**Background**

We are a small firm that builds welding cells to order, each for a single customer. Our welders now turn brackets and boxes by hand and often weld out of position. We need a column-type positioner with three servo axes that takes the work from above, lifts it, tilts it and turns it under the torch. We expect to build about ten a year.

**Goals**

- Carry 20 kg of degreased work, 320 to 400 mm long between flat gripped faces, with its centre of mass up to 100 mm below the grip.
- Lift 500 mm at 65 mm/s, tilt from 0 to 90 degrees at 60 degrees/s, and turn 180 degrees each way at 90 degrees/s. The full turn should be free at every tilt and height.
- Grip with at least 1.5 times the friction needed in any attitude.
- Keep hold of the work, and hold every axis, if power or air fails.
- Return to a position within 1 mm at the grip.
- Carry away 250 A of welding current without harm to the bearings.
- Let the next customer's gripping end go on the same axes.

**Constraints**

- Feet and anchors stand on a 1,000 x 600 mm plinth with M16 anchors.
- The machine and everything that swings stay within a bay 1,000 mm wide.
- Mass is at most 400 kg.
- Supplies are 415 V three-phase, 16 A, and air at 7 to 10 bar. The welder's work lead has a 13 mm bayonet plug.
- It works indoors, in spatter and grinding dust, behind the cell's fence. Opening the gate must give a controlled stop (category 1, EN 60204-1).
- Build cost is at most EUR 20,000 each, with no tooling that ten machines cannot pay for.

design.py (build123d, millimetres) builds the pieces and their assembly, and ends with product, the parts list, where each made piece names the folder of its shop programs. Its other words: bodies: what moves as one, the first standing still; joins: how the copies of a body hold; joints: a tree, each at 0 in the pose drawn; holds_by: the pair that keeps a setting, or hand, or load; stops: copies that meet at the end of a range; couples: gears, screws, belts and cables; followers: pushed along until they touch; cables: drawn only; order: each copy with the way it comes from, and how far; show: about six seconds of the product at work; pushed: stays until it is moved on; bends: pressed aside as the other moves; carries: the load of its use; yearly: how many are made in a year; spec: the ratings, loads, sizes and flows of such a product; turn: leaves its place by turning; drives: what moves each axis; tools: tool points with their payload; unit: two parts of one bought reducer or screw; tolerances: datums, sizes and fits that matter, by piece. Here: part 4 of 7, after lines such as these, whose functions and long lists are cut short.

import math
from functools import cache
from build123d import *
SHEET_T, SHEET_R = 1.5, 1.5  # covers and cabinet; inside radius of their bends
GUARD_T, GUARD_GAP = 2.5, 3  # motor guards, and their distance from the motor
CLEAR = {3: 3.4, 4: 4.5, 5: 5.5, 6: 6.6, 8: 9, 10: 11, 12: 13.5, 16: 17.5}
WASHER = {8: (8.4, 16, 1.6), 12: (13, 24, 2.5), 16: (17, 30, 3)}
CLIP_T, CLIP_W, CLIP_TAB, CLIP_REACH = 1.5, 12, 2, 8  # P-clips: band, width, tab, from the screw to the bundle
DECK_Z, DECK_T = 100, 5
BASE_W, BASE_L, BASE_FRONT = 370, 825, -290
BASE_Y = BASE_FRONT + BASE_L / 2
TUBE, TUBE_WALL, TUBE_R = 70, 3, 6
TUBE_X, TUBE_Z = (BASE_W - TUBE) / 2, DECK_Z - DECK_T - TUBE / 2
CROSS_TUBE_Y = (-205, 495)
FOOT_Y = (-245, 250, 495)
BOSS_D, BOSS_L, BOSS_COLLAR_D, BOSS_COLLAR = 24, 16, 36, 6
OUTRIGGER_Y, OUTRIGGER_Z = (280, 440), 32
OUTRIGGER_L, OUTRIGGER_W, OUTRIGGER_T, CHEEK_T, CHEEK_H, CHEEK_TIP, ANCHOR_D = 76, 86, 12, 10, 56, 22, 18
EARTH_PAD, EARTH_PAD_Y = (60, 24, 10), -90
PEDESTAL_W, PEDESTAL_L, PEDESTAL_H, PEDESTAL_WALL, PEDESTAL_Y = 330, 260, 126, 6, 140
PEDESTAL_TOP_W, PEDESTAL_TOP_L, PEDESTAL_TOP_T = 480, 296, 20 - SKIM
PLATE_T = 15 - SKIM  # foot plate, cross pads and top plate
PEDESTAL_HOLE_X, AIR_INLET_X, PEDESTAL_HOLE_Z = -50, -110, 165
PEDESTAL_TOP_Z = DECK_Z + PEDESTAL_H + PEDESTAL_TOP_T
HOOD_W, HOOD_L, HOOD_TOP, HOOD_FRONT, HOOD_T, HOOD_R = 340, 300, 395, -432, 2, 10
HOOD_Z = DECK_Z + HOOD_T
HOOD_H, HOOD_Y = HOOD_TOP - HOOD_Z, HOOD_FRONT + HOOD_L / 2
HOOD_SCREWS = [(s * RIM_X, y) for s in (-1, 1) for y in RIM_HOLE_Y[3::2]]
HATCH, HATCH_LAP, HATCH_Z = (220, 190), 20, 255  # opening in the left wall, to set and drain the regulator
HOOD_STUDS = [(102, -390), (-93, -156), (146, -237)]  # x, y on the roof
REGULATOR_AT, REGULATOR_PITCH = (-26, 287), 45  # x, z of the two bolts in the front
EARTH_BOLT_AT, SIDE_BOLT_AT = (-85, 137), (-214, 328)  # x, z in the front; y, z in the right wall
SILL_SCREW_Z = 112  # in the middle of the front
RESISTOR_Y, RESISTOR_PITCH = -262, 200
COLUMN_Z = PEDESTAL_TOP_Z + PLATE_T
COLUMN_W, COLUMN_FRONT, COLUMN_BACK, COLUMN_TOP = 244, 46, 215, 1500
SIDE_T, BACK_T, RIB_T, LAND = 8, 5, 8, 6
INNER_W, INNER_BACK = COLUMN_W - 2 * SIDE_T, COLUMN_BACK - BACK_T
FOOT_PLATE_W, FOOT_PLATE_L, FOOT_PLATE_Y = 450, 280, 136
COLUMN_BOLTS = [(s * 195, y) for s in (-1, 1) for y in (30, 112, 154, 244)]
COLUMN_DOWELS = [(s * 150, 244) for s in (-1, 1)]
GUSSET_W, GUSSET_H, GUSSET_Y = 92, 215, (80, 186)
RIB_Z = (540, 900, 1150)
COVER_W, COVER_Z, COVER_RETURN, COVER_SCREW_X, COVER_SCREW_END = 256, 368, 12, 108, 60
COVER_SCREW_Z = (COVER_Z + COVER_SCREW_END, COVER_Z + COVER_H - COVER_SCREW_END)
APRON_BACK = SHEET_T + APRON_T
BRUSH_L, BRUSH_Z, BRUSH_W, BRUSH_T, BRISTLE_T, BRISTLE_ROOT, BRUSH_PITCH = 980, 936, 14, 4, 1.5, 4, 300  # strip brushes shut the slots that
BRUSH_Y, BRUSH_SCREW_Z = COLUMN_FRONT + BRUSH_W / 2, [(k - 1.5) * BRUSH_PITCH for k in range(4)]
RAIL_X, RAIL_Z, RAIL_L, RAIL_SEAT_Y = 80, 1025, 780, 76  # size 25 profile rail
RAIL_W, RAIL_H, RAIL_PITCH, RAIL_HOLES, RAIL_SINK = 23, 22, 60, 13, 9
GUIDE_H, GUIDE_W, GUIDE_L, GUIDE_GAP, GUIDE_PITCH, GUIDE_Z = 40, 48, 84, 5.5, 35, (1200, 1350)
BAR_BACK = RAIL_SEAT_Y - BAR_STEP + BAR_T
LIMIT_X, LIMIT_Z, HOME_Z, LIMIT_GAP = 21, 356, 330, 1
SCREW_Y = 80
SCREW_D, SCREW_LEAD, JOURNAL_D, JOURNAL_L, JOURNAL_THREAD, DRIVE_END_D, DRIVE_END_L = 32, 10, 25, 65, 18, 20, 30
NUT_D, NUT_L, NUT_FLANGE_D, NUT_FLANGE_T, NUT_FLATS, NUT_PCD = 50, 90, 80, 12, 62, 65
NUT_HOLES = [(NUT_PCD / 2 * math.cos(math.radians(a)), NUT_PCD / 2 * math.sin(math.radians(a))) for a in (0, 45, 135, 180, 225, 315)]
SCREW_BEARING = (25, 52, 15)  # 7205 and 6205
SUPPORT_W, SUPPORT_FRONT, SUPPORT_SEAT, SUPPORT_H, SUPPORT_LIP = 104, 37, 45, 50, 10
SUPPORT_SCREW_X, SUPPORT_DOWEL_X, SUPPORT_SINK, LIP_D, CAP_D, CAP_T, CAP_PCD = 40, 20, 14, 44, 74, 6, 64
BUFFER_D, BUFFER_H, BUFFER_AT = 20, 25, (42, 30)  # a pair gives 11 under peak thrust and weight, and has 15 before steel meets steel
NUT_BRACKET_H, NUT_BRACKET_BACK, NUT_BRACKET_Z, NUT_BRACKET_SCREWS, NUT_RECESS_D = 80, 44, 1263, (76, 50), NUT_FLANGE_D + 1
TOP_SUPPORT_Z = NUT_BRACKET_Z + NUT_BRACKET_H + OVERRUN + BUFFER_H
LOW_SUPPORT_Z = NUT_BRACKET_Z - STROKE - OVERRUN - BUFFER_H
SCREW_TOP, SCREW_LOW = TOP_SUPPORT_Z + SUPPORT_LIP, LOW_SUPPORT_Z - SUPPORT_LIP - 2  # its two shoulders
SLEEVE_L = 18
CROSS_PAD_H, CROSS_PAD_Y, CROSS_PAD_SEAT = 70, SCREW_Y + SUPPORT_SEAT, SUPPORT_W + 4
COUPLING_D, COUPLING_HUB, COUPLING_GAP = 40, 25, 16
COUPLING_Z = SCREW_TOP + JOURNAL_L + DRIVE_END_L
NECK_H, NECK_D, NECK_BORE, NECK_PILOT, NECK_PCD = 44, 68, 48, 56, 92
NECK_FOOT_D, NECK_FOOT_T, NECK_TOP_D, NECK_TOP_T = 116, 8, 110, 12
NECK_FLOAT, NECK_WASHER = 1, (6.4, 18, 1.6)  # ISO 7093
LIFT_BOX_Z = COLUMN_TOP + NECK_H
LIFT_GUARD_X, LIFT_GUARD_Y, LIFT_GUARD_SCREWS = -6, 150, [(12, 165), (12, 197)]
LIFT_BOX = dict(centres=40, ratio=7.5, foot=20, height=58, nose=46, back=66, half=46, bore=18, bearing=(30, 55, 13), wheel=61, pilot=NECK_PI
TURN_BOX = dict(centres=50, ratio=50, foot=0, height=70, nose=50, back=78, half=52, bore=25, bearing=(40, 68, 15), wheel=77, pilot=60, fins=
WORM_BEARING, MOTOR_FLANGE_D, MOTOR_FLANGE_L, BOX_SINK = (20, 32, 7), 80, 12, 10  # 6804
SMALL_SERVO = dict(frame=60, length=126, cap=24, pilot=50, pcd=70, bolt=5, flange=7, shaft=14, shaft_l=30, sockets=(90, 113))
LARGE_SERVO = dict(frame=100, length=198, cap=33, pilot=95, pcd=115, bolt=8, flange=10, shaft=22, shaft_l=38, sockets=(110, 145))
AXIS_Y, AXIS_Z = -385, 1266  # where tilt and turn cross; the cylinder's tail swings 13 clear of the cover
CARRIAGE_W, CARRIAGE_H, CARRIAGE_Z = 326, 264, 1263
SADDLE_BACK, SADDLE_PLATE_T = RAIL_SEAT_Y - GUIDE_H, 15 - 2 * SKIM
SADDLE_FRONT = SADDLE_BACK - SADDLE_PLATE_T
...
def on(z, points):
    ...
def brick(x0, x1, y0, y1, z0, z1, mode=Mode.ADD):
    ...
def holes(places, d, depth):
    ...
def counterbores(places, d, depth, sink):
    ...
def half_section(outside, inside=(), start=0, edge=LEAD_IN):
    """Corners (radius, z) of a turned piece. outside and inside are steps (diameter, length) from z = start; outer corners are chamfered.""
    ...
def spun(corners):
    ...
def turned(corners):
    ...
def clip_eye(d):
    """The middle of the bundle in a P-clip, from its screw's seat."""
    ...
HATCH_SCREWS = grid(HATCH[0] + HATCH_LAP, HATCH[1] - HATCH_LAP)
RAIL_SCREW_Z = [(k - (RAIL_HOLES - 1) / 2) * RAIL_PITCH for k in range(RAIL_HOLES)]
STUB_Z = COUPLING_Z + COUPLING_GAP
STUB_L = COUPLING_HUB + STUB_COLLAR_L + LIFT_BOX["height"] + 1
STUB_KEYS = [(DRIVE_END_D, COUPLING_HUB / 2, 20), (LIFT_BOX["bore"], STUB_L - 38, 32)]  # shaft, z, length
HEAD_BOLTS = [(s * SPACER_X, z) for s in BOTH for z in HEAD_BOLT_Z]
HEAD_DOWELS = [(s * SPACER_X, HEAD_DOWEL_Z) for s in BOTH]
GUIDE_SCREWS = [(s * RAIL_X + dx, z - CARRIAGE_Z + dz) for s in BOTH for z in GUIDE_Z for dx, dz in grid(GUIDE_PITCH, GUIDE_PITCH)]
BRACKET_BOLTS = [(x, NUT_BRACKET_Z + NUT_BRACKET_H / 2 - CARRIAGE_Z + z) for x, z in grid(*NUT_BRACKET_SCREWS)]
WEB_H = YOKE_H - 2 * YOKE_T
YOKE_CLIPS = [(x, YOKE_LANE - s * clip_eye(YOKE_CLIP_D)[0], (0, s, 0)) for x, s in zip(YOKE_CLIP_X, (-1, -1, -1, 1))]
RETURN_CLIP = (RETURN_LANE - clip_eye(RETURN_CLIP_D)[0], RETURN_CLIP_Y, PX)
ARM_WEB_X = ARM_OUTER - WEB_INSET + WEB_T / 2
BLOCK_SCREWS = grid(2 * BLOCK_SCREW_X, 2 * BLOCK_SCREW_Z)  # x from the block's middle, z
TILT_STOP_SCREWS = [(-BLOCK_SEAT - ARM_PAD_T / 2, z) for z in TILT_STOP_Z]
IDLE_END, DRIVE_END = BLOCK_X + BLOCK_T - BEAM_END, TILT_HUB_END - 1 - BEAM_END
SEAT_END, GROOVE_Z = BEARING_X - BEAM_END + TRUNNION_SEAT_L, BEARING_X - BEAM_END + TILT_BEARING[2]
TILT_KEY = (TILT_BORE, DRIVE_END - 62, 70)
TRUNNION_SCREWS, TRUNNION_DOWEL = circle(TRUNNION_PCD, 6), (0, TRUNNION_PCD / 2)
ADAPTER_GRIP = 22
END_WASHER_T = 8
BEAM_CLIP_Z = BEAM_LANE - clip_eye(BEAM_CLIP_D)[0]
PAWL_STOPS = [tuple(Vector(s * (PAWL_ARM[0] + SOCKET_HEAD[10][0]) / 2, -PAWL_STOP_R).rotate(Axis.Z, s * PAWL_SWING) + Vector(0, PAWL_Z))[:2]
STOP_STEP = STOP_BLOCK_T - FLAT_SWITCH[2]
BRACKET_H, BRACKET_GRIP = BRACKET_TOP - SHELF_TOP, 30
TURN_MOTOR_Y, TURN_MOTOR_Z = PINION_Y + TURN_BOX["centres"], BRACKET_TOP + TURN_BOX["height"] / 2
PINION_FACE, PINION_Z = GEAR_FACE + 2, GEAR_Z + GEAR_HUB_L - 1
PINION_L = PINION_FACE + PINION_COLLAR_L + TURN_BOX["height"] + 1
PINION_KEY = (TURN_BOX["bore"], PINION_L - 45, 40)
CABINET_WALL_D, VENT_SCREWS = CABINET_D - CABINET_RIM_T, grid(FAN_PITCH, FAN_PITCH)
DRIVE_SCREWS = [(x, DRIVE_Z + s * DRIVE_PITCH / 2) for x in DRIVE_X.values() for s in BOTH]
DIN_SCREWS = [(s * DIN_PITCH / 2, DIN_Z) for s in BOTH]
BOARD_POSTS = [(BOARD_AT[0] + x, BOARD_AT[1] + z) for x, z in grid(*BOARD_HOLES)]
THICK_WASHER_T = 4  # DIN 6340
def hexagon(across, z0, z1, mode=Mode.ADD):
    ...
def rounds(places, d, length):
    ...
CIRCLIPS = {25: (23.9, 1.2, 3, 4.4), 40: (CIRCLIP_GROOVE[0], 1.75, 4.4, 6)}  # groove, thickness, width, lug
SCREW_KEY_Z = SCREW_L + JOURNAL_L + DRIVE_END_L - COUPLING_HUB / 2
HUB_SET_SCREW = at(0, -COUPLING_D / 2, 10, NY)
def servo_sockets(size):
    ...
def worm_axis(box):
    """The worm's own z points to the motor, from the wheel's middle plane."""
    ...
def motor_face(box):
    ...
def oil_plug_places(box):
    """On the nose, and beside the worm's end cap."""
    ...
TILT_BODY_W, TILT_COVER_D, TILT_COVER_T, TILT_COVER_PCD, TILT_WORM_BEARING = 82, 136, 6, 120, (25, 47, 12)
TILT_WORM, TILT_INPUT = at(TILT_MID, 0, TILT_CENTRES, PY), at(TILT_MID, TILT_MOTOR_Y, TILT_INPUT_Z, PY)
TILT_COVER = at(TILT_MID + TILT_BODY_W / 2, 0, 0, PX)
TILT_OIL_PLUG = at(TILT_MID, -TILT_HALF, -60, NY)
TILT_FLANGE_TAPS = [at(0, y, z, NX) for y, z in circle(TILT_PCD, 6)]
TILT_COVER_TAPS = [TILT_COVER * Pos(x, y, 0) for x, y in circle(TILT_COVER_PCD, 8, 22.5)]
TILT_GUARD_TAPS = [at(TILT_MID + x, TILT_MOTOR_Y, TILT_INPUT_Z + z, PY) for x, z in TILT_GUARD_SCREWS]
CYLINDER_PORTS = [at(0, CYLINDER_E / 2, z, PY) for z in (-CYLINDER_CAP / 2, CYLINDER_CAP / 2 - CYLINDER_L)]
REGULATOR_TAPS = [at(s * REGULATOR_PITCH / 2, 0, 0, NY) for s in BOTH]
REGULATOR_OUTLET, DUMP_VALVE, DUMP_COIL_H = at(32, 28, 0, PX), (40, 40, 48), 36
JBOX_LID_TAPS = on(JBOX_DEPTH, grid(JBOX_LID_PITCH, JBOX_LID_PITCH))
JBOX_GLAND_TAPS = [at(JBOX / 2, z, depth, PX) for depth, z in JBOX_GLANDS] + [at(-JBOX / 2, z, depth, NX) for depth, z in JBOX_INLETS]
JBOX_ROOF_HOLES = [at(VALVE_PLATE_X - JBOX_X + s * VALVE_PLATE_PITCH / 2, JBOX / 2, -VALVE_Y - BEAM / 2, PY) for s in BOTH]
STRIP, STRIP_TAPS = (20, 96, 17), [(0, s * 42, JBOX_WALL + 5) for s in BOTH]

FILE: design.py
def make_junction_box():
    """Its floor is z = 0."""
    with BuildPart() as box:
        with BuildSketch():
            RectangleRounded(JBOX, JBOX, 5)
        extrude(amount=JBOX_DEPTH)
        with BuildSketch(Plane.XY.offset(JBOX_WALL)):
            Rectangle(JBOX - 2 * JBOX_WALL, JBOX - 2 * JBOX_WALL)
            with GridLocations(JBOX - 12, JBOX - 12, 2, 2):
                RectangleRounded(20, 20, 5, mode=Mode.SUBTRACT)
        extrude(amount=JBOX_DEPTH, mode=Mode.SUBTRACT)
        rounds([(x, y, JBOX_WALL) for x, y, _ in STRIP_TAPS], 10, 5)
        holes(JBOX_LID_TAPS, 4, 14)
        holes(STRIP_TAPS, 3, 8)
        holes(JBOX_GLAND_TAPS, 12, 17)
        holes(JBOX_ROOF_HOLES, CLEAR[4], JBOX_WALL)
        holes(on(JBOX_WALL, grid(*JBOX_SCREWS)), CLEAR[5], JBOX_WALL)
    return box.part


def make_junction_lid():
    with BuildPart() as lid:
        with BuildSketch():
            RectangleRounded(JBOX, JBOX, 5)
        extrude(amount=JBOX_LID)
        fillet(lid.edges().group_by(Axis.Z)[-1], 2)
        with BuildSketch():
            Rectangle(JBOX - 2 * JBOX_WALL, JBOX - 2 * JBOX_WALL)
            with GridLocations(JBOX - 12, JBOX - 12, 2, 2):
                RectangleRounded(20, 20, 5, mode=Mode.SUBTRACT)
        extrude(amount=JBOX_LID - 3, mode=Mode.SUBTRACT)
        counterbores(on(JBOX_LID, grid(JBOX_LID_PITCH, JBOX_LID_PITCH)), 4, JBOX_LID, 4)
    return lid.part


def make_terminal_strip():
    with BuildPart() as strip_:
        brick(-STRIP[0] / 2, STRIP[0] / 2, -STRIP[1] / 2, STRIP[1] / 2, 0, 4)
        with GridLocations(1, 7.5, 1, 10):
            Box(STRIP[0], 6.5, STRIP[2], align=LOW)
        holes([(x, y, 4) for x, y, _ in STRIP_TAPS], CLEAR[3], 4)
    return strip_.part


SADDLE_R, SADDLE_T = 11, 2


def make_cable_saddle():
    """Its feet lie on z = 0, and the cables run along x."""
    pitch = CLIP_Z[0] - CLIP_Z[1]
    with BuildPart() as saddle:
        with BuildSketch(Plane.YZ):
            Rectangle(pitch + 12, SADDLE_T, align=(Align.CENTER, Align.MIN))
            RectangleRounded(2 * (SADDLE_R + SADDLE_T), 40, SADDLE_R + 1)
            RectangleRounded(2 * SADDLE_R, 40 - 2 * SADDLE_T, SADDLE_R - 1, mode=Mode.SUBTRACT)
            Rectangle(2 * pitch, 30, align=(Align.CENTER, Align.MAX), mode=Mode.SUBTRACT)
        extrude(amount=5, both=True)
        holes([(0, s * pitch / 2, SADDLE_T) for s in BOTH], CLEAR[5], SADDLE_T)
    return saddle.part


def make_cable_clip(d):
    """Its tab lies on z = 0, and the bundle runs along y."""
    x, _, z = clip_eye(d)
    with BuildPart() as clip:
        with BuildSketch(Plane.XZ):
            with Locations((-CLIP_W / 2, 0)):
                Rectangle(x + CLIP_W / 2, CLIP_TAB, align=Align.MIN)
            with Locations((x, z)):
                Circle(d / 2 + CLIP_T)
                Circle(d / 2, mode=Mode.SUBTRACT)
        extrude(amount=CLIP_W / 2, both=True)
        holes([(0, 0, CLIP_TAB)], CLEAR[5], CLIP_TAB)
    return clip.part


SHOE_L, STUD_L, EARTH_BRUSH_STUD = 40, 14, at(0, EARTH_BRUSH_TOP, 25, PY)
SHOE = at(0, DISC_TOP, SHOE_Y, PY)


def make_earth_brush_holder():
    """It seats on z = 0, and y counts up from the tilt axis. A spring inside presses the shoe on the disc, and a braid joins shoe and stud."""
    width, height, depth = EARTH_BRUSH
    mouth = at(0, EARTH_BRUSH_TOP - height - 10, SHOE_Y, NY)
    with BuildPart() as holder:
        brick(-width / 2, width / 2, EARTH_BRUSH_TOP - height, EARTH_BRUSH_TOP, 0, depth)
        rounds([mouth * Pos(0, 0, -10)], SHOE_D + 6, 10)
        rounds([EARTH_BRUSH_STUD], 10, STUD_L)
        holes([mouth], SHOE_D, SHOE_L - 10)
        holes(on(depth, EARTH_BRUSH_SCREWS), CLEAR[6], depth)
    return holder.part


def make_earth_brush_shoe():
    return turned(half_section([(SHOE_D, SHOE_L)]))


RETURN_SOCKET_L = 22


def make_return_socket():
    """For a 13 mm bayonet plug (EN 60974-12); z = 0 is the top of the bracket."""
    return turned(half_section([(10, STUD_L), (RETURN_SOCKET_D, RETURN_SOCKET_L), (32, 12)], [(0, STUD_L + RETURN_SOCKET_L - 12), (13, 24)], -RETURN_SOCKET_L - STUD_L))


def make_resistor():
    with BuildPart() as resistor:
        Box(RESISTOR_PITCH + 16, 40, 2, align=LOW)
        Box(RESISTOR_PITCH - 24, 40, 22, align=LOW)
        holes([(s * RESISTOR_PITCH / 2, 0, 2) for s in BOTH], CLEAR[4], 2)
    return resistor.part


DRIVE_W, DRIVE_H, DRIVE_TAB = {"tilt": 75, "turn": 55, "lift": 55}, 150, 2.5


def make_servo_drive(width):
    """It seats on z = 0; the heat sink is its +x third."""
    with BuildPart() as drive:
        Box(width, DRIVE_PITCH + 14, DRIVE_TAB, align=LOW)
        Box(width, DRIVE_H, DRIVE_D, align=LOW)
        brick(4 - width / 2, 22 - width / 2, -65, 65, DRIVE_D, DRIVE_D + 20)  # plugs for mains, link, motor and encoder
        for k in range(3):
            brick(width / 2 - 6 * k - 6, width / 2 - 6 * k - 2, -DRIVE_H / 2, DRIVE_H / 2, 8, DRIVE_D - 20, Mode.SUBTRACT)
        holes([(0, s * DRIVE_PITCH / 2, DRIVE_TAB) for s in BOTH], CLEAR[4], DRIVE_TAB)
    return drive.part


DIN_W, DIN_H = 35, 7.5  # EN 60715 top-hat rail


def make_din_rail():
    half = [(13.5, 0), (13.5, DIN_H - 1), (DIN_W / 2, DIN_H - 1), (DIN_W / 2, DIN_H), (12.5, DIN_H), (12.5, 1)]
    with BuildPart() as rail:
        with BuildSketch(Plane.YZ):
            Polygon(*half, *[(-y, z) for y, z in half[::-1]], align=None)
        extrude(amount=DIN_L / 2, both=True)
        holes([(s * DIN_PITCH / 2, 0, 1) for s in BOTH], CLEAR[4], 1)
    return rail.part


def make_din_device(name):
    """z = 0 is the foot of the rail, whose edges it hooks over."""
    _, width, height, depth = DIN_DEVICES[name]
    with BuildPart() as device:
        brick(-width / 2, width / 2, -height / 2, height / 2, 3, depth - 12)
        brick(-width / 2, width / 2, -22, 22, depth - 12, depth)
        brick(-width / 2, width / 2, -DIN_W / 2, DIN_W / 2, DIN_H - 1, DIN_H, Mode.SUBTRACT)
        brick(-width / 2, width / 2, 0.5 - DIN_W / 2, DIN_W / 2 - 0.5, 3, DIN_H, Mode.SUBTRACT)
    return device.part


def make_standoff():
    with BuildPart() as post:
        hexagon(5.5, 0, STANDOFF)
        rounds([(0, 0, -6)], 3, 6)
        holes([(0, 0, STANDOFF)], 3, 7)
    return post.part


FAN, FAN_T = 80, 25


def make_fan():
    with BuildPart() as fan:
        with BuildSketch():
            RectangleRounded(FAN, FAN, 4)
            Circle(FAN / 2 - 2, mode=Mode.SUBTRACT)
            Circle(17)
            with PolarLocations(27, 7):
                Rectangle(24, 4, rotation=20)
        extrude(amount=FAN_T)
        holes(on(FAN_T, VENT_SCREWS), CLEAR[4], FAN_T)
    return fan.part


def make_filter_grille():
    with BuildPart() as grille:
        with BuildSketch():
            RectangleRounded(FILTER, FILTER, 5)
            with GridLocations(1, 8, 1, 7):
                SlotOverall(58, 5, mode=Mode.SUBTRACT)
        extrude(amount=FILTER_T)
        holes([at(0, 0, 0, NZ)], MAT_D, MAT_T)
        counterbores(on(FILTER_T, VENT_SCREWS), 4, FILTER_T, FILTER_T - MAT_T)
    return grille.part


def make_filter_mat():
    return turned(half_section([(MAT_D, MAT_T)], edge=0))


def make_lid_gasket():
    """It is stuck under z = 0, and drawn as thick as it is sold."""
    with BuildPart() as gasket:
        with BuildSketch():
            RectangleRounded(CABINET_W - 2 * GASKET_IN, CABINET_H - 2 * GASKET_IN, GASKET_W + 4)
            RectangleRounded(CABINET_W - 2 * (GASKET_IN + GASKET_W), CABINET_H - 2 * (GASKET_IN + GASKET_W), 4, mode=Mode.SUBTRACT)
        extrude(amount=-GASKET_T)
    return gasket.part


BUTTON_DEPTH = 47


def make_stop_button():
    """z = 0 is the outside of the wall."""
    return turned(half_section([(21.5, BUTTON_DEPTH - 13), (22, 13), (29.5, 11), (18, 9), (40, 19)], start=-BUTTON_DEPTH, edge=2))


def make_isolator():
    with BuildPart() as switch:
        revolve(spun(half_section([(21.5, BUTTON_DEPTH - 13), (22, 13)], start=-BUTTON_DEPTH, edge=0)), Axis.Z)
        Box(48, 48, 8, align=LOW)
        rounds([(0, 0, 8)], 34, 8)
        Box(10, 40, 30, align=LOW)
    return switch.part


# ================================================================== where everything stands
def standing(x, y, z, right, thickness, rise=PZ):
    """Place of a rib that is centred on its thickness; its foot runs along right."""
    return Plane((x, y, z), right, Vector(right).cross(Vector(rise))).location * Pos(0, 0, -thickness / 2)


def each(places, *spots):
    """The spots (points or places) as seen from each of the places."""
    return [place * (spot if isinstance(spot, Location) else Pos(*spot)) for place in places for spot in spots]


def side(s):
    return (s, 0, 0)


HEAD = Pos(0, AXIS_Y, AXIS_Z)
SCREW_AXIS = Pos(0, SCREW_Y, 0)
FEET = [(s * TUBE_X, y) for s in BOTH for y in FOOT_Y]
HOOD_BOLTS = [at(EARTH_BOLT_AT[0], HOOD_FRONT, EARTH_BOLT_AT[1], NY), at(HOOD_W / 2, *SIDE_BOLT_AT, PX)]
REGULATOR = Pos(REGULATOR_AT[0], HOOD_FRONT + HOOD_T, REGULATOR_AT[1])
HATCH_AT = at(-HOOD_W / 2, HOOD_Y, HATCH_Z, NX)
DUMP_VALVE_AT, SILL_SCREW = REGULATOR * REGULATOR_OUTLET, at(0, HOOD_FRONT, SILL_SCREW_Z, NY)
BRUSHES = [at(x, BRUSH_Y, BRUSH_Z, PX) for x in (-COLUMN_W / 2 - BRUSH_T, COLUMN_W / 2)]
PEDESTAL_FRONT, PEDESTAL_BACK = PEDESTAL_Y - PEDESTAL_L / 2, PEDESTAL_Y + PEDESTAL_L / 2
RAIL_BARS = [at(s * RAIL_X, BAR_BACK, RAIL_Z, NY, side(s)) for s in BOTH]

RAILS = [at(s * RAIL_X, RAIL_SEAT_Y, RAIL_Z, NY, PZ) for s in BOTH]
LIFT_SWITCHES = [at(s * (RAIL_X + LIMIT_X), RAIL_SEAT_Y - GUIDE_GAP + LIMIT_GAP, RAIL_Z + z, PY) for s, z in ((-1, -LIMIT_Z), (-1, LIMIT_Z), (1, HOME_Z))]
SUPPORTS = [at(0, SCREW_Y, LOW_SUPPORT_Z, NZ, NX), at(0, SCREW_Y, TOP_SUPPORT_Z)]
THRUST_BEARINGS = [Pos(0, SCREW_Y, SCREW_TOP + k * SCREW_BEARING[2]) for k in range(2)]
FLOATING_BEARING = Pos(0, SCREW_Y, SCREW_LOW - SCREW_BEARING[2])
SLEEVE_Z = SCREW_TOP + 2 * SCREW_BEARING[2]
COUPLING_HUBS = [at(0, SCREW_Y, COUPLING_Z - COUPLING_HUB), at(0, SCREW_Y, STUB_Z + COUPLING_HUB, NZ)]
LIFT_GEARBOX = Pos(0, SCREW_Y, LIFT_BOX_Z)
LIFT_SERVO = LIFT_GEARBOX * motor_face(LIFT_BOX) * Rot(0, 180, 0)
TURN_GEARBOX = HEAD * at(0, PINION_Y, BRACKET_TOP, PZ, NY)
TURN_SERVO = HEAD * at(TURN_BOX["half"] + MOTOR_FLANGE_L, TURN_MOTOR_Y, TURN_MOTOR_Z, NX, NZ)
TILT_GEARBOX = HEAD * Pos(TILT_BOX_X, 0, 0)
TILT_SERVO = TILT_GEARBOX * TILT_INPUT * Rot(0, 180, 0)
CABINET = Pos(0, COLUMN_BACK, CABINET_Z)
CABINET_ROOF, CABINET_FLOOR = CABINET_Z + CABINET_H / 2, CABINET_Z - CABINET_H / 2
LID = CABINET * at(0, CABINET_D + LID_GAP, 0, PY)
BAY_VENT = LID * Pos(0, BAY_Z + VENT_Z, SHEET_T + BAY[2])
EARTH_STUDS = [at(*EARTH_STUD_AT, CABINET_FLOOR, NZ), LID * Pos(-LID_STUD_AT[0], LID_STUD_AT[1], SHEET_T)]
SMALL_GLANDS = [Pos(*ROOF_GLANDS[1], CABINET_ROOF)] + [at(*inlet, CABINET_FLOOR, NZ) for inlet in CELL_INLETS]
RETURN_SOCKET = Pos(RETURN_SOCKET_X, *CONDUIT_AT[1:])
UNDER_YOKE = [at(x, HEAD_FRONT + y, AXIS_Z - YOKE_H / 2, NZ, way) for x, y, way in YOKE_CLIPS + [RETURN_CLIP]]
ARM_CLIPS = [at(-ARM_WEB_X, HEAD_FRONT + y, AXIS_Z + clip_eye(ARM_CLIP_D)[0], NX, NZ) for y in ARM_CLIP_Y]
BEAM_CLIPS = [HEAD * at(x, BEAM / 2, BEAM_CLIP_Z, PY, PZ) for x in BEAM_CLIP_X]
BLOCKS = [HEAD * at(s * (BLOCK_X + BLOCK_T), 0, 0, side(-s), (0, 0, s)) for s in BOTH]
TRUNNIONS = [HEAD * at(s * BEAM_END, 0, 0, side(s)) for s in BOTH]
ARM_PADS = [at(s * ARM_PAD_X, HEAD_FRONT - ARM_L, AXIS_Z, NY, side(s)) for s in BOTH]
TILT_SWITCHES = each(ARM_PADS, at(-ARM_PAD_W / 2, *TILT_SWITCH_AT, NX, PZ))
TILT_STOPS = each(ARM_PADS, at(-ARM_PAD_W / 2, 0, BLOCK_SEAT + ARM_PAD_T, NX, PZ))
TURN_SWITCH = HEAD * at(TURN_SWITCH_AT[0], BEAM / 2, TURN_SWITCH_AT[1], PY, NZ)
BEAM_REAR = HEAD * at(0, BEAM / 2, 0, PY)
TURN_LIMIT = BEAM_REAR * Pos(-FLAT_SWITCH_SPOT, TURN_LIMIT_Z, STOP_STEP)
PAWL = BEAM_REAR * Pos(0, PAWL_Z, STOP_BLOCK_T + WASHER[PIVOT_D][2])
EARTH_BRUSH_AT = BEAM_REAR * Pos(-EARTH_BRUSH_X, 0, 0)
SWITCH_SCREWS = [(0, s * SWITCH_PITCH / 2) for s in BOTH]
ADAPTER_AT = HEAD * at(BLOCK_X + BLOCK_T, 0, 0, PX)
TAPER_BEARINGS = each([HEAD], at(0, 0, LOW_CUP_Z, NZ), at(0, 0, TOP_CUP_Z))
JUNCTION_BOX = HEAD * at(JBOX_X, -BEAM / 2, 0, NY)
VALVE_AT = HEAD * Pos(VALVE_X, VALVE_Y, JBOX / 2 + VALVE_PLATE[2])
POINTER = HEAD * at(BEAM_END - END_PLATE_T / 2, -END_PLATE / 2, 0, NY)
PINION = HEAD * at(0, PINION_Y, PINION_Z, PZ, NY)
CYLINDER = HEAD * at(CYLINDER_X, 0, CYLINDER_Z, NX, NZ)
ELBOWS = [CYLINDER * port * Rot(0, 0, turn) for port, turn in zip(CYLINDER_PORTS, (0, 90))]
ROD_SUPPORTS = [HEAD * at(x - ROD_SUPPORT[2] / 2, s * ROD_Y, CLAMP_Z - ROD_DROP, PX) for x in ROD_SUPPORT_X for s in BOTH]
FIXED_JAW_TOP = CLAMP_Z - FIXED_JAW_T
FIXED_JAWS = [HEAD * at(FIXED_JAW_X, s * FIXED_JAW_Y, FIXED_JAW_TOP - FIXED_JAW_H, PX) for s in BOTH]
FIXED_PADS = each(FIXED_JAWS, Rot(0, 180, 0))
CHECK_VALVE_ON = HEAD * Pos(*CHECK_VALVE_AT, CLAMP_Z + CLAMP_T)
JAW_PADS = [HEAD * at(JAW_BAR_X + JAW_T, s * PAD_Y, PAD_Z, PX) for s in BOTH]


def on_panel(x, z, lift=0):
    return at(x, PANEL_Y + lift, CABINET_Z + z, PY)


def in_wall(z, depth=0):
    return at(depth - CABINET_W / 2, WALL_PARTS_Y, CABINET_Z + z, NX)


def servo_places(name, place, size):
    fixed = {f"{name} servo {part}": [place] for part in ("case", "stator", "brake", "encoder")}
    plugs = {f"{name} {kind} plug": [place * socket] for kind, socket in zip(("servo", "encoder"), servo_sockets(size))}
    return fixed | plugs | {f"{name} servo screw": each([place], *[at(x, y, -size["flange"], NZ) for x, y in circle(size["pcd"], 4, 45)])}


def gearbox_places(name, place, box):
    worm, top = place * worm_axis(box), box["foot"] + box["height"]
    return {
        f"{name} gearbox housing": [place],
        f"{name} gearbox output bearing": each([place], (0, 0, box["foot"] + 4), (0, 0, top - 4 - box["bearing"][2])),
        f"{name} gearbox worm bearing": each([worm], (0, 0, 6 - box["half"]), (0, 0, box["half"] - 6 - WORM_BEARING[2])),
        f"{name} gearbox end cap": each([worm], at(0, 0, -box["half"], NZ)),
        f"{name} gearbox oil plug": each([place], *oil_plug_places(box)),
        f"{name} gearbox screw": each([place], *on(top - BOX_SINK, box["holes"])),
    }


def wheel_place(place, box):
    return place * Pos(0, 0, box["foot"] + box["height"] / 2)


FRAME_PLACES = {
    "Base tube": [at(s * TUBE_X, BASE_Y, TUBE_Z, PZ, PY) for s in BOTH],
    "Cross tube": [Pos(0, y, TUBE_Z) for y in CROSS_TUBE_Y],
    "Foot boss": [Pos(x, y, TUBE_Z - TUBE / 2) for x, y in FEET],
    "Levelling foot": [Pos(x, y, 0) for x, y in FEET],
    "Foot nut": [Pos(x, y, TUBE_Z - TUBE / 2 - BOSS_COLLAR - THIN_NUT) for x, y in FEET],
    "Deck": [Pos(0, BASE_Y, DECK_Z - DECK_T)],
    "Outrigger": [at(s * BASE_W / 2, y, OUTRIGGER_Z, PZ, side(s)) for s in BOTH for y in OUTRIGGER_Y],
    "Outrigger cheek": [standing(s * BASE_W / 2, y + k * (OUTRIGGER_W - CHEEK_T) / 2, OUTRIGGER_Z + OUTRIGGER_T, side(s), CHEEK_T) for s in BOTH for y in OUTRIGGER_Y for k in BOTH],
    "Earthing pad": [at(BASE_W / 2, EARTH_PAD_Y, TUBE_Z, PX)],
    "Pedestal end": [at(0, y, DECK_Z, NY) for y in (PEDESTAL_FRONT + PEDESTAL_WALL, PEDESTAL_BACK)],
    "Pedestal side": [at(s * (PEDESTAL_W / 2 - PEDESTAL_WALL), PEDESTAL_Y, DECK_Z, side(s)) for s in BOTH],
    "Pedestal top": [Pos(0, FOOT_PLATE_Y, PEDESTAL_TOP_Z - PEDESTAL_TOP_T)],
    "Pedestal grommet": [at(PEDESTAL_HOLE_X, y, PEDESTAL_HOLE_Z, way) for y, way in ((PEDESTAL_FRONT, NY), (PEDESTAL_BACK, PY))],
    "Air inlet": [at(AIR_INLET_X, PEDESTAL_BACK, PEDESTAL_HOLE_Z, PY)],
    "Hood rim": [Pos(0, HOOD_Y, DECK_Z)],
    "Hood wrapper": [Pos(0, HOOD_Y, HOOD_Z)],
    "Hood front": [at(0, HOOD_FRONT + HOOD_T, HOOD_Z, NY)],
    "Hood back": [at(0, HOOD_FRONT + HOOD_L, HOOD_Z, NY)],
    "Hood grommet": [at(PEDESTAL_HOLE_X, HOOD_FRONT + HOOD_L, PEDESTAL_HOLE_Z, PY)],
    "Hatch nut": each([HATCH_AT], *[at(x, y, -HOOD_T, NZ) for x, y in HATCH_SCREWS]),
    "Hood hatch": [HATCH_AT],
    "Hatch screw": each([HATCH_AT], *on(HOOD_T, HATCH_SCREWS)),
    "Hood screw": [Pos(x, y, HOOD_Z) for x, y in HOOD_SCREWS],
    "Roof bolt": [at(x, y, HOOD_TOP - HOOD_T, NZ) for x, y in HOOD_STUDS],
    "Roof nut": [Pos(x, y, HOOD_TOP) for x, y in HOOD_STUDS],
    "Hood bolt": HOOD_BOLTS,
    "Hood nut": each(HOOD_BOLTS, at(0, 0, -HOOD_T, NZ)),
    "Sill screw": [SILL_SCREW],
    "Sill nut": each([SILL_SCREW], at(0, 0, -HOOD_T, NZ)),
    "Filter regulator": [REGULATOR],
    "Dump valve": [DUMP_VALVE_AT],
    "Regulator bolt": each(each([REGULATOR], *REGULATOR_TAPS), (0, 0, HOOD_T)),
    "Braking resistor": [Pos(0, RESISTOR_Y, DECK_Z)],
    "Resistor screw": [Pos(s * RESISTOR_PITCH / 2, RESISTOR_Y, DECK_Z + 2) for s in BOTH],
    # column
    "Foot plate": [at(0, FOOT_PLATE_Y, COLUMN_Z, NZ)],
    "Column side": [at(x, 0, COLUMN_Z, PX) for x in (-COLUMN_W / 2, INNER_W / 2)],
    "Column back": [at(0, COLUMN_BACK, COLUMN_Z, NY)],
    "Column rib": [Pos(0, BAR_BACK, z) for z in RIB_Z],
    "Rail bar": RAIL_BARS,
    "Cross pad": [at(0, CROSS_PAD_Y + PLATE_T, z, NY) for z in (LOW_SUPPORT_Z - SUPPORT_H / 2, TOP_SUPPORT_Z + SUPPORT_H / 2)],
    "Top plate": [Pos(0, SCREW_Y, COLUMN_TOP - PLATE_T)],
    "Apron": [at(0, APRON_BACK, COLUMN_Z, NY)],
    "Cover lug": [at(s * COVER_SCREW_X, APRON_BACK, COVER_SCREW_Z[1], NY) for s in BOTH],
    "Column gusset": [standing(s * COLUMN_W / 2, y, COLUMN_Z, side(s), RIB_T) for s in BOTH for y in GUSSET_Y],
    "Column dowel": [Pos(x, y, PEDESTAL_TOP_Z - 12) for x, y in COLUMN_DOWELS],
    "Column washer": [Pos(x, y, COLUMN_Z) for x, y in COLUMN_BOLTS],
    "Column bolt": [Pos(x, y, COLUMN_Z + WASHER[16][2]) for x, y in COLUMN_BOLTS],
    "Front cover": [Pos(0, 0, COVER_Z)],
    "Cover screw": [at(s * COVER_SCREW_X, 0, z, NY) for s in BOTH for z in COVER_SCREW_Z],
    "Brush holder": BRUSHES,
    "Brush bristles": BRUSHES,
    "Brush screw": [at(s * (COLUMN_W / 2 + BRUSH_T), BRUSH_Y, BRUSH_Z + z, side(s)) for s in BOTH for z in BRUSH_SCREW_Z],
    # lift
    "Rail": RAILS,
    "Rail screw": each(RAILS, *[(x, 0, RAIL_H - RAIL_SINK) for x in RAIL_SCREW_Z]),
    "Lift limit switch": LIFT_SWITCHES,
    "Lift switch nut": [at(switch.position.X, BAR_BACK, switch.position.Z, PY) for switch in LIFT_SWITCHES],
    "Screw support": SUPPORTS,
    "Support dowel": each(SUPPORTS, *[at(s * SUPPORT_DOWEL_X, SUPPORT_SEAT - 11, SUPPORT_H / 2, PY) for s in BOTH]),
    "Support screw": each(SUPPORTS, *[at(s * SUPPORT_SCREW_X, SUPPORT_SINK - SUPPORT_FRONT, SUPPORT_H / 2, NY) for s in BOTH]),
    "Support cap": each(SUPPORTS, (0, 0, SUPPORT_H)),
    "Cap screw": each(SUPPORTS, *on(SUPPORT_H + CAP_T, circle(CAP_PCD, 4, 45))),
    "Buffer": each(SUPPORTS, *[at(s * BUFFER_AT[0], BUFFER_AT[1], 0, NZ) for s in BOTH]),
    "Thrust bearing outer": THRUST_BEARINGS,
    "Floating bearing outer": [FLOATING_BEARING],
    "Lift neck": [Pos(0, SCREW_Y, COLUMN_TOP)],
    "Neck washer": each([SCREW_AXIS], *on(COLUMN_TOP + NECK_FOOT_T, circle(NECK_PCD, 4))),
    "Neck screw": each([SCREW_AXIS], *on(COLUMN_TOP + NECK_FOOT_T + NECK_WASHER[2], circle(NECK_PCD, 4))),
    **gearbox_places("Lift", LIFT_GEARBOX, LIFT_BOX),
    **servo_places("Lift", LIFT_SERVO, SMALL_SERVO),
    "Lift guard": [Pos(LIFT_GUARD_X, LIFT_GUARD_Y, COLUMN_TOP)],
    "Lift guard screw": [Pos(x, y, COLUMN_TOP + GUARD_T) for x, y in LIFT_GUARD_SCREWS],
    # cabinet
    "Cabinet": [CABINET],
    "Cabinet roof": [Pos(0, COLUMN_BACK, CABINET_ROOF - SHEET_T)],
    "Cabinet floor": [Pos(0, COLUMN_BACK, CABINET_FLOOR)],
    "Cabinet rim": each([CABINET], at(0, CABINET_WALL_D, 0, PY)),
    "Clinch nut": each([LID], *on(-LID_GAP, LID_SCREWS)),
    "Corner screw": each([CABINET], *[at(x, 0, z, NY) for x, z in CORNER_SCREWS]),
    "Corner nut": each([CABINET], *[at(x, SHEET_T, z, PY) for x, z in CORNER_SCREWS]),
    "Cabinet grommet": each([CABINET], at(0, SHEET_T, CABINET_HOLE_Z, PY)),
    "Cabinet lid": [LID],
    "Lid bay": each([LID], (0, BAY_Z, SHEET_T)),
    "Bay side": [LID * at(s * BAY[0] / 2, BAY_Z, SHEET_T + BAY[2], side(-s), (0, s, 0)) for s in BOTH],
    "Lid gasket": [LID],
    "Lid screw": each([LID], *on(SHEET_T, LID_SCREWS)),
    "Panel spacer": each([CABINET], *[at(x, SHEET_T, z, PY) for x, z in CABINET_SCREWS]),
    "Mounting plate": [at(0, PANEL_Y, CABINET_Z, NY)],
    "Cabinet screw": [on_panel(x, z) for x, z in CABINET_SCREWS],
    "Large servo drive": [on_panel(DRIVE_X["tilt"], DRIVE_Z)],
    "Small servo drive": [on_panel(DRIVE_X[axis], DRIVE_Z) for axis in ("turn", "lift")],
    "Drive screw": [on_panel(x, z, DRIVE_TAB) for x, z in DRIVE_SCREWS],
    "DIN rail": [on_panel(0, DIN_Z)],
    "DIN rail screw": [on_panel(x, z, 1) for x, z in DIN_SCREWS],
    **{name: [on_panel(size[0], DIN_Z)] for name, size in DIN_DEVICES.items()},
    "Standoff": [on_panel(x, z) for x, z in BOARD_POSTS],
    "Brake board": [on_panel(*BOARD_AT, STANDOFF)],
    "Board screw": [on_panel(x, z, STANDOFF + BOARD[2]) for x, z in BOARD_POSTS],
    "Emergency stop": [in_wall(STOP_BUTTON_Z)],
    "Isolator": [in_wall(ISOLATOR_Z)],
    "Switch nut": [in_wall(z, SHEET_T + 6) for z in (STOP_BUTTON_Z, ISOLATOR_Z)],
    "Fan": [in_wall(FAN_Z, SHEET_T + FAN_T)],
    "Filter mat": [in_wall(FAN_Z), BAY_VENT],
    "Filter grille": [in_wall(FAN_Z), BAY_VENT],
    "Filter screw": each([BAY_VENT], *on(MAT_T, VENT_SCREWS)),
    "Filter nut": each([BAY_VENT], *[at(x, y, -SHEET_T, NZ) for x, y in VENT_SCREWS]),
    "Fan screw": each([in_wall(FAN_Z)], *on(MAT_T, VENT_SCREWS)),
    "Fan nut": each([in_wall(FAN_Z, SHEET_T + FAN_T)], *[at(x, y, 0, NZ) for x, y in VENT_SCREWS]),
    "Earth stud": EARTH_STUDS,
    "Earth lock washer": each(EARTH_STUDS, at(0, 0, -SHEET_T, NZ)),
    "Earth stud nut": each(EARTH_STUDS, at(0, 0, -SHEET_T - LOCK_WASHER[2], NZ)),
    "Conduit fitting": [Pos(*ROOF_CONDUIT, CABINET_ROOF)],
    "Mains gland": [at(*FLOOR_INLET, CABINET_FLOOR, NZ)],
    "Conduit nut": [at(*ROOF_CONDUIT, CABINET_ROOF - SHEET_T, NZ)],
    "Large gland nut": [Pos(*FLOOR_INLET, CABINET_FLOOR + SHEET_T)],
    "Roof gland": [Pos(*ROOF_GLANDS[0], CABINET_ROOF)],
    "Roof gland nut": [at(*ROOF_GLANDS[0], CABINET_ROOF - SHEET_T, NZ)],
    "Encoder gland": SMALL_GLANDS[:1],
    "Cell gland": SMALL_GLANDS[1:],
    "Small gland nut": each(SMALL_GLANDS, at(0, 0, -SHEET_T, NZ)),
}

LIFT_SCREW_PLACES = {
    "Ball screw": [Pos(0, SCREW_Y, SCREW_LOW)],
    "Thrust bearing inner": THRUST_BEARINGS,
    "Floating bearing inner": [FLOATING_BEARING],
    "Screw circlip": each([FLOATING_BEARING], (0, 0, -CIRCLIPS[JOURNAL_D][1])),
    "Bearing sleeve": [Pos(0, SCREW_Y, SLEEVE_Z)],
    "Screw lock nut": [Pos(0, SCREW_Y, SLEEVE_Z + SLEEVE_L)],
    "Coupling key": [Pos(0, SCREW_Y, z) for z in (SCREW_LOW + SCREW_KEY_Z, STUB_Z + STUB_KEYS[0][1])],
    "Coupling hub": COUPLING_HUBS,
    "Coupling set screw": each(COUPLING_HUBS, HUB_SET_SCREW * Pos(0, 0, -2)),
    "Coupling spider": [Pos(0, SCREW_Y, COUPLING_Z)],
    "Stub shaft": [Pos(0, SCREW_Y, STUB_Z)],
    "Stub key": [Pos(0, SCREW_Y, STUB_Z + STUB_KEYS[1][1])],
    "Lift gearbox wheel": [wheel_place(LIFT_GEARBOX, LIFT_BOX)],
    "Stub washer": [Pos(0, SCREW_Y, STUB_Z + STUB_L + 1)],
    "Stub screw": [Pos(0, SCREW_Y, STUB_Z + STUB_L + 1 + THICK_WASHER_T)],
}

LIFT_ROTOR_PLACES = {"Lift gearbox worm": [LIFT_GEARBOX * worm_axis(LIFT_BOX) * Rot(0, 0, 180)], "Lift servo rotor": [LIFT_SERVO]}

CARRIAGE_PLACES = {
    "Guide block": [at(s * RAIL_X, RAIL_SEAT_Y, z, NY, PZ) for s in BOTH for z in GUIDE_Z],
    "Saddle": [at(0, SADDLE_BACK, CARRIAGE_Z, NY)],
    "Guide screw": [at(x, SADDLE_FRONT, CARRIAGE_Z + z, NY) for x, z in GUIDE_SCREWS],
    "Nut bracket": [Pos(0, SCREW_Y, NUT_BRACKET_Z)],
    "Nut bracket screw": [at(x, SADDLE_FRONT, CARRIAGE_Z + z, NY) for x, z in BRACKET_BOLTS],
    "Ball nut": [Pos(0, SCREW_Y, NUT_BRACKET_Z + NUT_FLANGE_T)],
    "Ball nut screw": [at(x, SCREW_Y + y, NUT_BRACKET_Z, NZ) for x, y in NUT_HOLES],
    "Carriage spacer": [at(s * SPACER_X, SADDLE_FRONT, CARRIAGE_Z, NY) for s in BOTH],
    "Head dowel": [at(x, SADDLE_FRONT + 10, CARRIAGE_Z + z, NY) for x, z in HEAD_DOWELS],
    "Head plate": [at(0, HEAD_FRONT, CARRIAGE_Z, PY)],
    "Head screw": [at(x, HEAD_FRONT, CARRIAGE_Z + z, NY) for x, z in HEAD_BOLTS],
    "Yoke plate": [Pos(0, HEAD_FRONT, z) for z in (AXIS_Z - YOKE_H / 2, AXIS_Z + WEB_H / 2)],
    "Inner web": [Pos(0, HEAD_FRONT, AXIS_Z)],
    "Outer web": [at(0, HEAD_FRONT, AXIS_Z, (0, 0, s), side(s)) for s in BOTH],
    "Upper rib": [standing(x, HEAD_FRONT, AXIS_Z + YOKE_H / 2, NY, YOKE_RIB_T) for x in YOKE_RIB_X],
    "Lower rib": [standing(x, HEAD_FRONT, AXIS_Z - YOKE_H / 2, NY, YOKE_RIB_T, NZ) for x in YOKE_RIB_X],
    "Arm pad": ARM_PADS,
    "Conduit bracket": [Pos(-CARRIAGE_W / 2, 0, CONDUIT_AT[2])],
    "Conduit bracket screw": [at(-CARRIAGE_W / 2 - CONDUIT_T, SADDLE_FRONT - SPACER_T / 2, z, NX) for z in CONDUIT_SCREW_Z],
    "Carriage conduit fitting": [Pos(*CONDUIT_AT)],
    "Carriage conduit nut": each([Pos(*CONDUIT_AT)], at(0, 0, -CONDUIT_T, NZ)),
    "Return socket": [RETURN_SOCKET],
    "Return socket nut": each([RETURN_SOCKET], at(0, 0, -CONDUIT_T, NZ)),
    "Yoke clip": UNDER_YOKE[:-1],
    "Return clip": UNDER_YOKE[-1:],
    "Yoke clip screw": each(UNDER_YOKE, (0, 0, CLIP_TAB)),
    "Arm clip": ARM_CLIPS,
    "Arm clip screw": each(ARM_CLIPS, (0, 0, CLIP_TAB)),
    # tilt
    "Bearing block": BLOCKS,
    "Block dowel": each(BLOCKS, *[at(s * BLOCK_SCREW_Z, BLOCK_SEAT - 16, BLOCK_T / 2, PY) for s in BOTH]),
    "Block screw": each(BLOCKS, *[at(z, BLOCK_W / 2, BLOCK_T / 2 + x, NY) for x, z in BLOCK_SCREWS]),
    "Tilt bearing outer": each(TRUNNIONS, (0, 0, BEARING_X - BEAM_END)),
    "Bearing shim": each(TRUNNIONS[1:], *[(0, 0, BEARING_X - BEAM_END + z) for z in (TILT_BEARING[2], -BEARING_FLOAT)]),
    "Bearing cover": each(BLOCKS, (0, 0, BLOCK_T)),
    "Bearing cover screw": each(BLOCKS, *on(BLOCK_T + BEARING_COVER_T, circle(BEARING_COVER_PCD, 4, 45))),
    "Tilt limit switch": TILT_SWITCHES,
    "Tilt switch screw": each(TILT_SWITCHES, *on(FLAT_SWITCH[2] - FLAT_SWITCH_SINK, SWITCH_SCREWS)),
    "Tilt stop": TILT_STOPS,
    "Tilt stop screw": each(TILT_STOPS, *on(TILT_STOP_T - TILT_STOP_SINK, TILT_STOP_SCREWS)),
    "Adapter dowel": each([ADAPTER_AT], *[(0, s * ADAPTER_DOWEL_Z, -11) for s in BOTH]),
    "Gearbox adapter": [ADAPTER_AT],
    "Adapter screw": each([ADAPTER_AT], *on(ADAPTER_GRIP, grid(ADAPTER_SQUARE, ADAPTER_SQUARE))),
    "Tilt gearbox housing": [TILT_GEARBOX],
    "Tilt gearbox side cover": [TILT_GEARBOX * TILT_COVER],
    "Tilt gearbox cover screw": each(each([TILT_GEARBOX], *TILT_COVER_TAPS), (0, 0, TILT_COVER_T)),
    "Tilt gearbox output bearing": each([TILT_GEARBOX], *[at(TILT_MID + s * (TILT_BODY_W / 2 - 2), 0, 0, side(-s)) for s in BOTH]),
    "Tilt gearbox worm bearing": each([TILT_GEARBOX * TILT_WORM], (0, 0, 8 - TILT_HALF), (0, 0, TILT_HALF - 8 - TILT_WORM_BEARING[2])),
    "Tilt gearbox end cap": each([TILT_GEARBOX * TILT_WORM], at(0, 0, -TILT_HALF, NZ)),
    "Tilt gearbox oil plug": [TILT_GEARBOX * TILT_OIL_PLUG],

    "Tilt gearbox screw": each(each([TILT_GEARBOX], *TILT_FLANGE_TAPS), (0, 0, ADAPTER_T)),
    **servo_places("Tilt", TILT_SERVO, LARGE_SERVO),
    "Tilt guard": each([TILT_GEARBOX], (TILT_MID, TILT_MOTOR_Y, TILT_INPUT_Z)),
    "Tilt guard screw": each(each([TILT_GEARBOX], *TILT_GUARD_TAPS), (0, 0, GUARD_T)),
}

TILT_WORM_PLACES = {"Tilt gearbox worm": [TILT_GEARBOX * TILT_WORM]}
TILT_ROTOR_PLACES = {"Tilt gearbox pinion": [TILT_GEARBOX * TILT_INPUT * Rot(0, 0, 180)], "Tilt servo rotor": [TILT_SERVO]}

BEAM_PLACES = {
    "Beam tube": [HEAD],
    "Beam end plate": each(TRUNNIONS, (0, 0, -END_PLATE_T)),
    "Shelf": each([HEAD], (0, PINION_Y, SHELF_TOP - SHELF_T)),
    "Shelf gusset": [HEAD * standing(s * SHELF_GUSSET_X, -BEAM / 2, SHELF_TOP - SHELF_T, NY, YOKE_RIB_T, NZ) for s in BOTH],
    "Stop block": [BEAM_REAR],
    "Idle trunnion": TRUNNIONS[:1],
    "Trunnion bush": each(TRUNNIONS[:1], (0, 0, IDLE_END), at(0, 0, -TRUNNION_PILOT_L, NZ)),
    "Drive trunnion": TRUNNIONS[1:],
    "Trunnion dowel": each(TRUNNIONS, (*TRUNNION_DOWEL, -9)),
    "Trunnion screw": each(TRUNNIONS, *on(TRUNNION_FLANGE_T - 8, TRUNNION_SCREWS)),
    "Tilt bearing inner": each(TRUNNIONS, (0, 0, BEARING_X - BEAM_END)),
    "Trunnion circlip": each(TRUNNIONS, (0, 0, GROOVE_Z)),
    "Tilt key": each(TRUNNIONS[1:], (0, 0, TILT_KEY[1])),
    "Tilt gearbox wheel": each([TILT_GEARBOX], at(TILT_MID, 0, 0, PX)),
    "End washer": each([HEAD], at(TILT_HUB_END, 0, 0, PX)),
    "End washer screw": each([HEAD], at(TILT_HUB_END + END_WASHER_T, 0, 0, PX)),
    "Tilt dog": [end * Pos(TILT_DOG, -s * TILT_DOG, 0) for end, s in zip(TRUNNIONS, BOTH)],
    "Stop dog": [end * Pos(-TILT_DOG, s * TILT_DOG, 0) for end, s in zip(TRUNNIONS, BOTH)],
    "Pointer": [POINTER],
    "Pointer screw": each([POINTER], *[(0, z, POINTER_T) for z in POINTER_Z]),
    # turn
    "Cartridge": [HEAD],
    "Cartridge screw": each([HEAD], *on(CARTRIDGE_TOP, CARTRIDGE_SCREWS)),
    "Spindle bearing cup": TAPER_BEARINGS,
    "Spindle seal": each([HEAD], at(0, 0, CARTRIDGE_LOW), at(0, 0, CARTRIDGE_TOP, NZ)),
    "Turn bracket": each([HEAD], (0, PINION_Y, SHELF_TOP)),
    "Turn bracket dowel": each([HEAD], (BRACKET_DOWEL[0], PINION_Y + BRACKET_DOWEL[1], SHELF_TOP - 9)),
    "Turn bracket screw": each([HEAD], *on(SHELF_TOP + BRACKET_GRIP, BRACKET_SCREWS)),
    **gearbox_places("Turn", TURN_GEARBOX, TURN_BOX),
    **servo_places("Turn", TURN_SERVO, SMALL_SERVO),
    "Gear tray": each([HEAD], (0, 0, BEAM / 2)),
    "Gear tray screw": each([HEAD], *on(BEAM / 2 + SHEET_T, TRAY_SCREWS)),
    "Gear guard": each([HEAD], (0, 0, GEAR_GUARD_Z)),
    "Left gear guard": each([HEAD], (0, 0, GEAR_GUARD_Z)),
    "Gear guard lid": each([HEAD], (0, 0, GEAR_GUARD_Z + GEAR_GUARD_H / 2)),
    "Gear guard screw": [HEAD * at(s * (SHELF_W / 2 + SHEET_T), y, GEAR_GUARD_Z, side(s)) for s in BOTH for y in GEAR_GUARD_SCREW_Y],
    "Turn guard": each([HEAD], (TURN_GUARD_X, TURN_MOTOR_Y, BEAM / 2)),
    "Turn guard screw": each([HEAD], *on(BEAM / 2 + GUARD_T, TURN_GUARD_SCREWS)),
    "Turn home switch": [TURN_SWITCH],
    "Turn switch screw": each([TURN_SWITCH], *on(SWITCH[2] - 5, SWITCH_SCREWS)),
    "Turn limit switch": [TURN_LIMIT],
    "Turn limit screw": each([TURN_LIMIT], *on(FLAT_SWITCH[2] - FLAT_SWITCH_SINK, SWITCH_SCREWS)),
    "Pawl stop": each([BEAM_REAR], *on(STOP_BLOCK_T, PAWL_STOPS)),
    "Pawl washer": each([BEAM_REAR], (0, PAWL_Z, STOP_BLOCK_T)),
    "Pawl spring washer": each([PAWL], (0, 0, PAWL_T)),
    "Pawl pivot": each([BEAM_REAR], (0, PAWL_Z, STOP_BLOCK_T - PIVOT_SINK)),
    "Earth brush holder": [EARTH_BRUSH_AT],
    "Earth brush shoe": [EARTH_BRUSH_AT * SHOE],
    "Earth brush screw": each([EARTH_BRUSH_AT], *on(EARTH_BRUSH[2], EARTH_BRUSH_SCREWS)),
    "Slot grommet": each([BEAM_REAR], (-SLOT_X, 0, 0)),
    "Beam clip": BEAM_CLIPS,
    "Beam clip screw": each(BEAM_CLIPS, (0, 0, CLIP_TAB)),
    "Junction box": [JUNCTION_BOX],
    "Junction box screw": each([JUNCTION_BOX], *on(JBOX_WALL, grid(*JBOX_SCREWS))),
    "Junction box gland": [JUNCTION_BOX * tap for k, tap in enumerate(JBOX_GLAND_TAPS) if k not in SPARE_GLANDS],
    "Spare gland": [JUNCTION_BOX * JBOX_GLAND_TAPS[k] for k in SPARE_GLANDS],
    "Terminal strip": each([JUNCTION_BOX], (0, 0, STRIP_TAPS[0][2])),
    "Terminal strip screw": each(each([JUNCTION_BOX], *STRIP_TAPS), (0, 0, 4)),
    "Junction box lid": each([JUNCTION_BOX], (0, 0, JBOX_DEPTH)),
    "Junction lid screw": each(each([JUNCTION_BOX], *JBOX_LID_TAPS), (0, 0, JBOX_LID - 4)),
    "Valve plate": each([HEAD], (VALVE_PLATE_X, VALVE_Y, JBOX / 2)),
    "Valve plate screw": each(each([JUNCTION_BOX], *JBOX_ROOF_HOLES), (0, 0, VALVE_PLATE[2] - 6)),
    "Valve plate nut": each(each([JUNCTION_BOX], *JBOX_ROOF_HOLES), at(0, 0, -JBOX_WALL, NZ)),
    "Clamp valve": [VALVE_AT],
    "Valve screw": each([VALVE_AT], *on(VALVE[2], VALVE_SCREWS)),
    "Cable saddle": each([HEAD], at(CLIP_X, -BEAM / 2, sum(CLIP_Z) / 2, NY)),
    "Saddle screw": each([HEAD], *[at(CLIP_X, -BEAM / 2 - SADDLE_T, z, NY) for z in CLIP_Z]),
}

PAWL_PLACES = {"Stop pawl": [PAWL]}

PINION_PLACES = {
    "Pinion shaft": [PINION],
    "Pinion key": each([PINION], (0, 0, PINION_KEY[1])),
    "Turn gearbox wheel": [wheel_place(TURN_GEARBOX, TURN_BOX)],
    "Pinion washer": each([PINION], (0, 0, PINION_L + 1)),
    "Pinion screw": each([PINION], (0, 0, PINION_L + 1 + THICK_WASHER_T)),
}

TURN_ROTOR_PLACES = {"Turn gearbox worm": [TURN_SERVO * Pos(0, 0, TURN_BOX["half"] + MOTOR_FLANGE_L) * Rot(180, 0, 0)], "Turn servo rotor": [TURN_SERVO]}
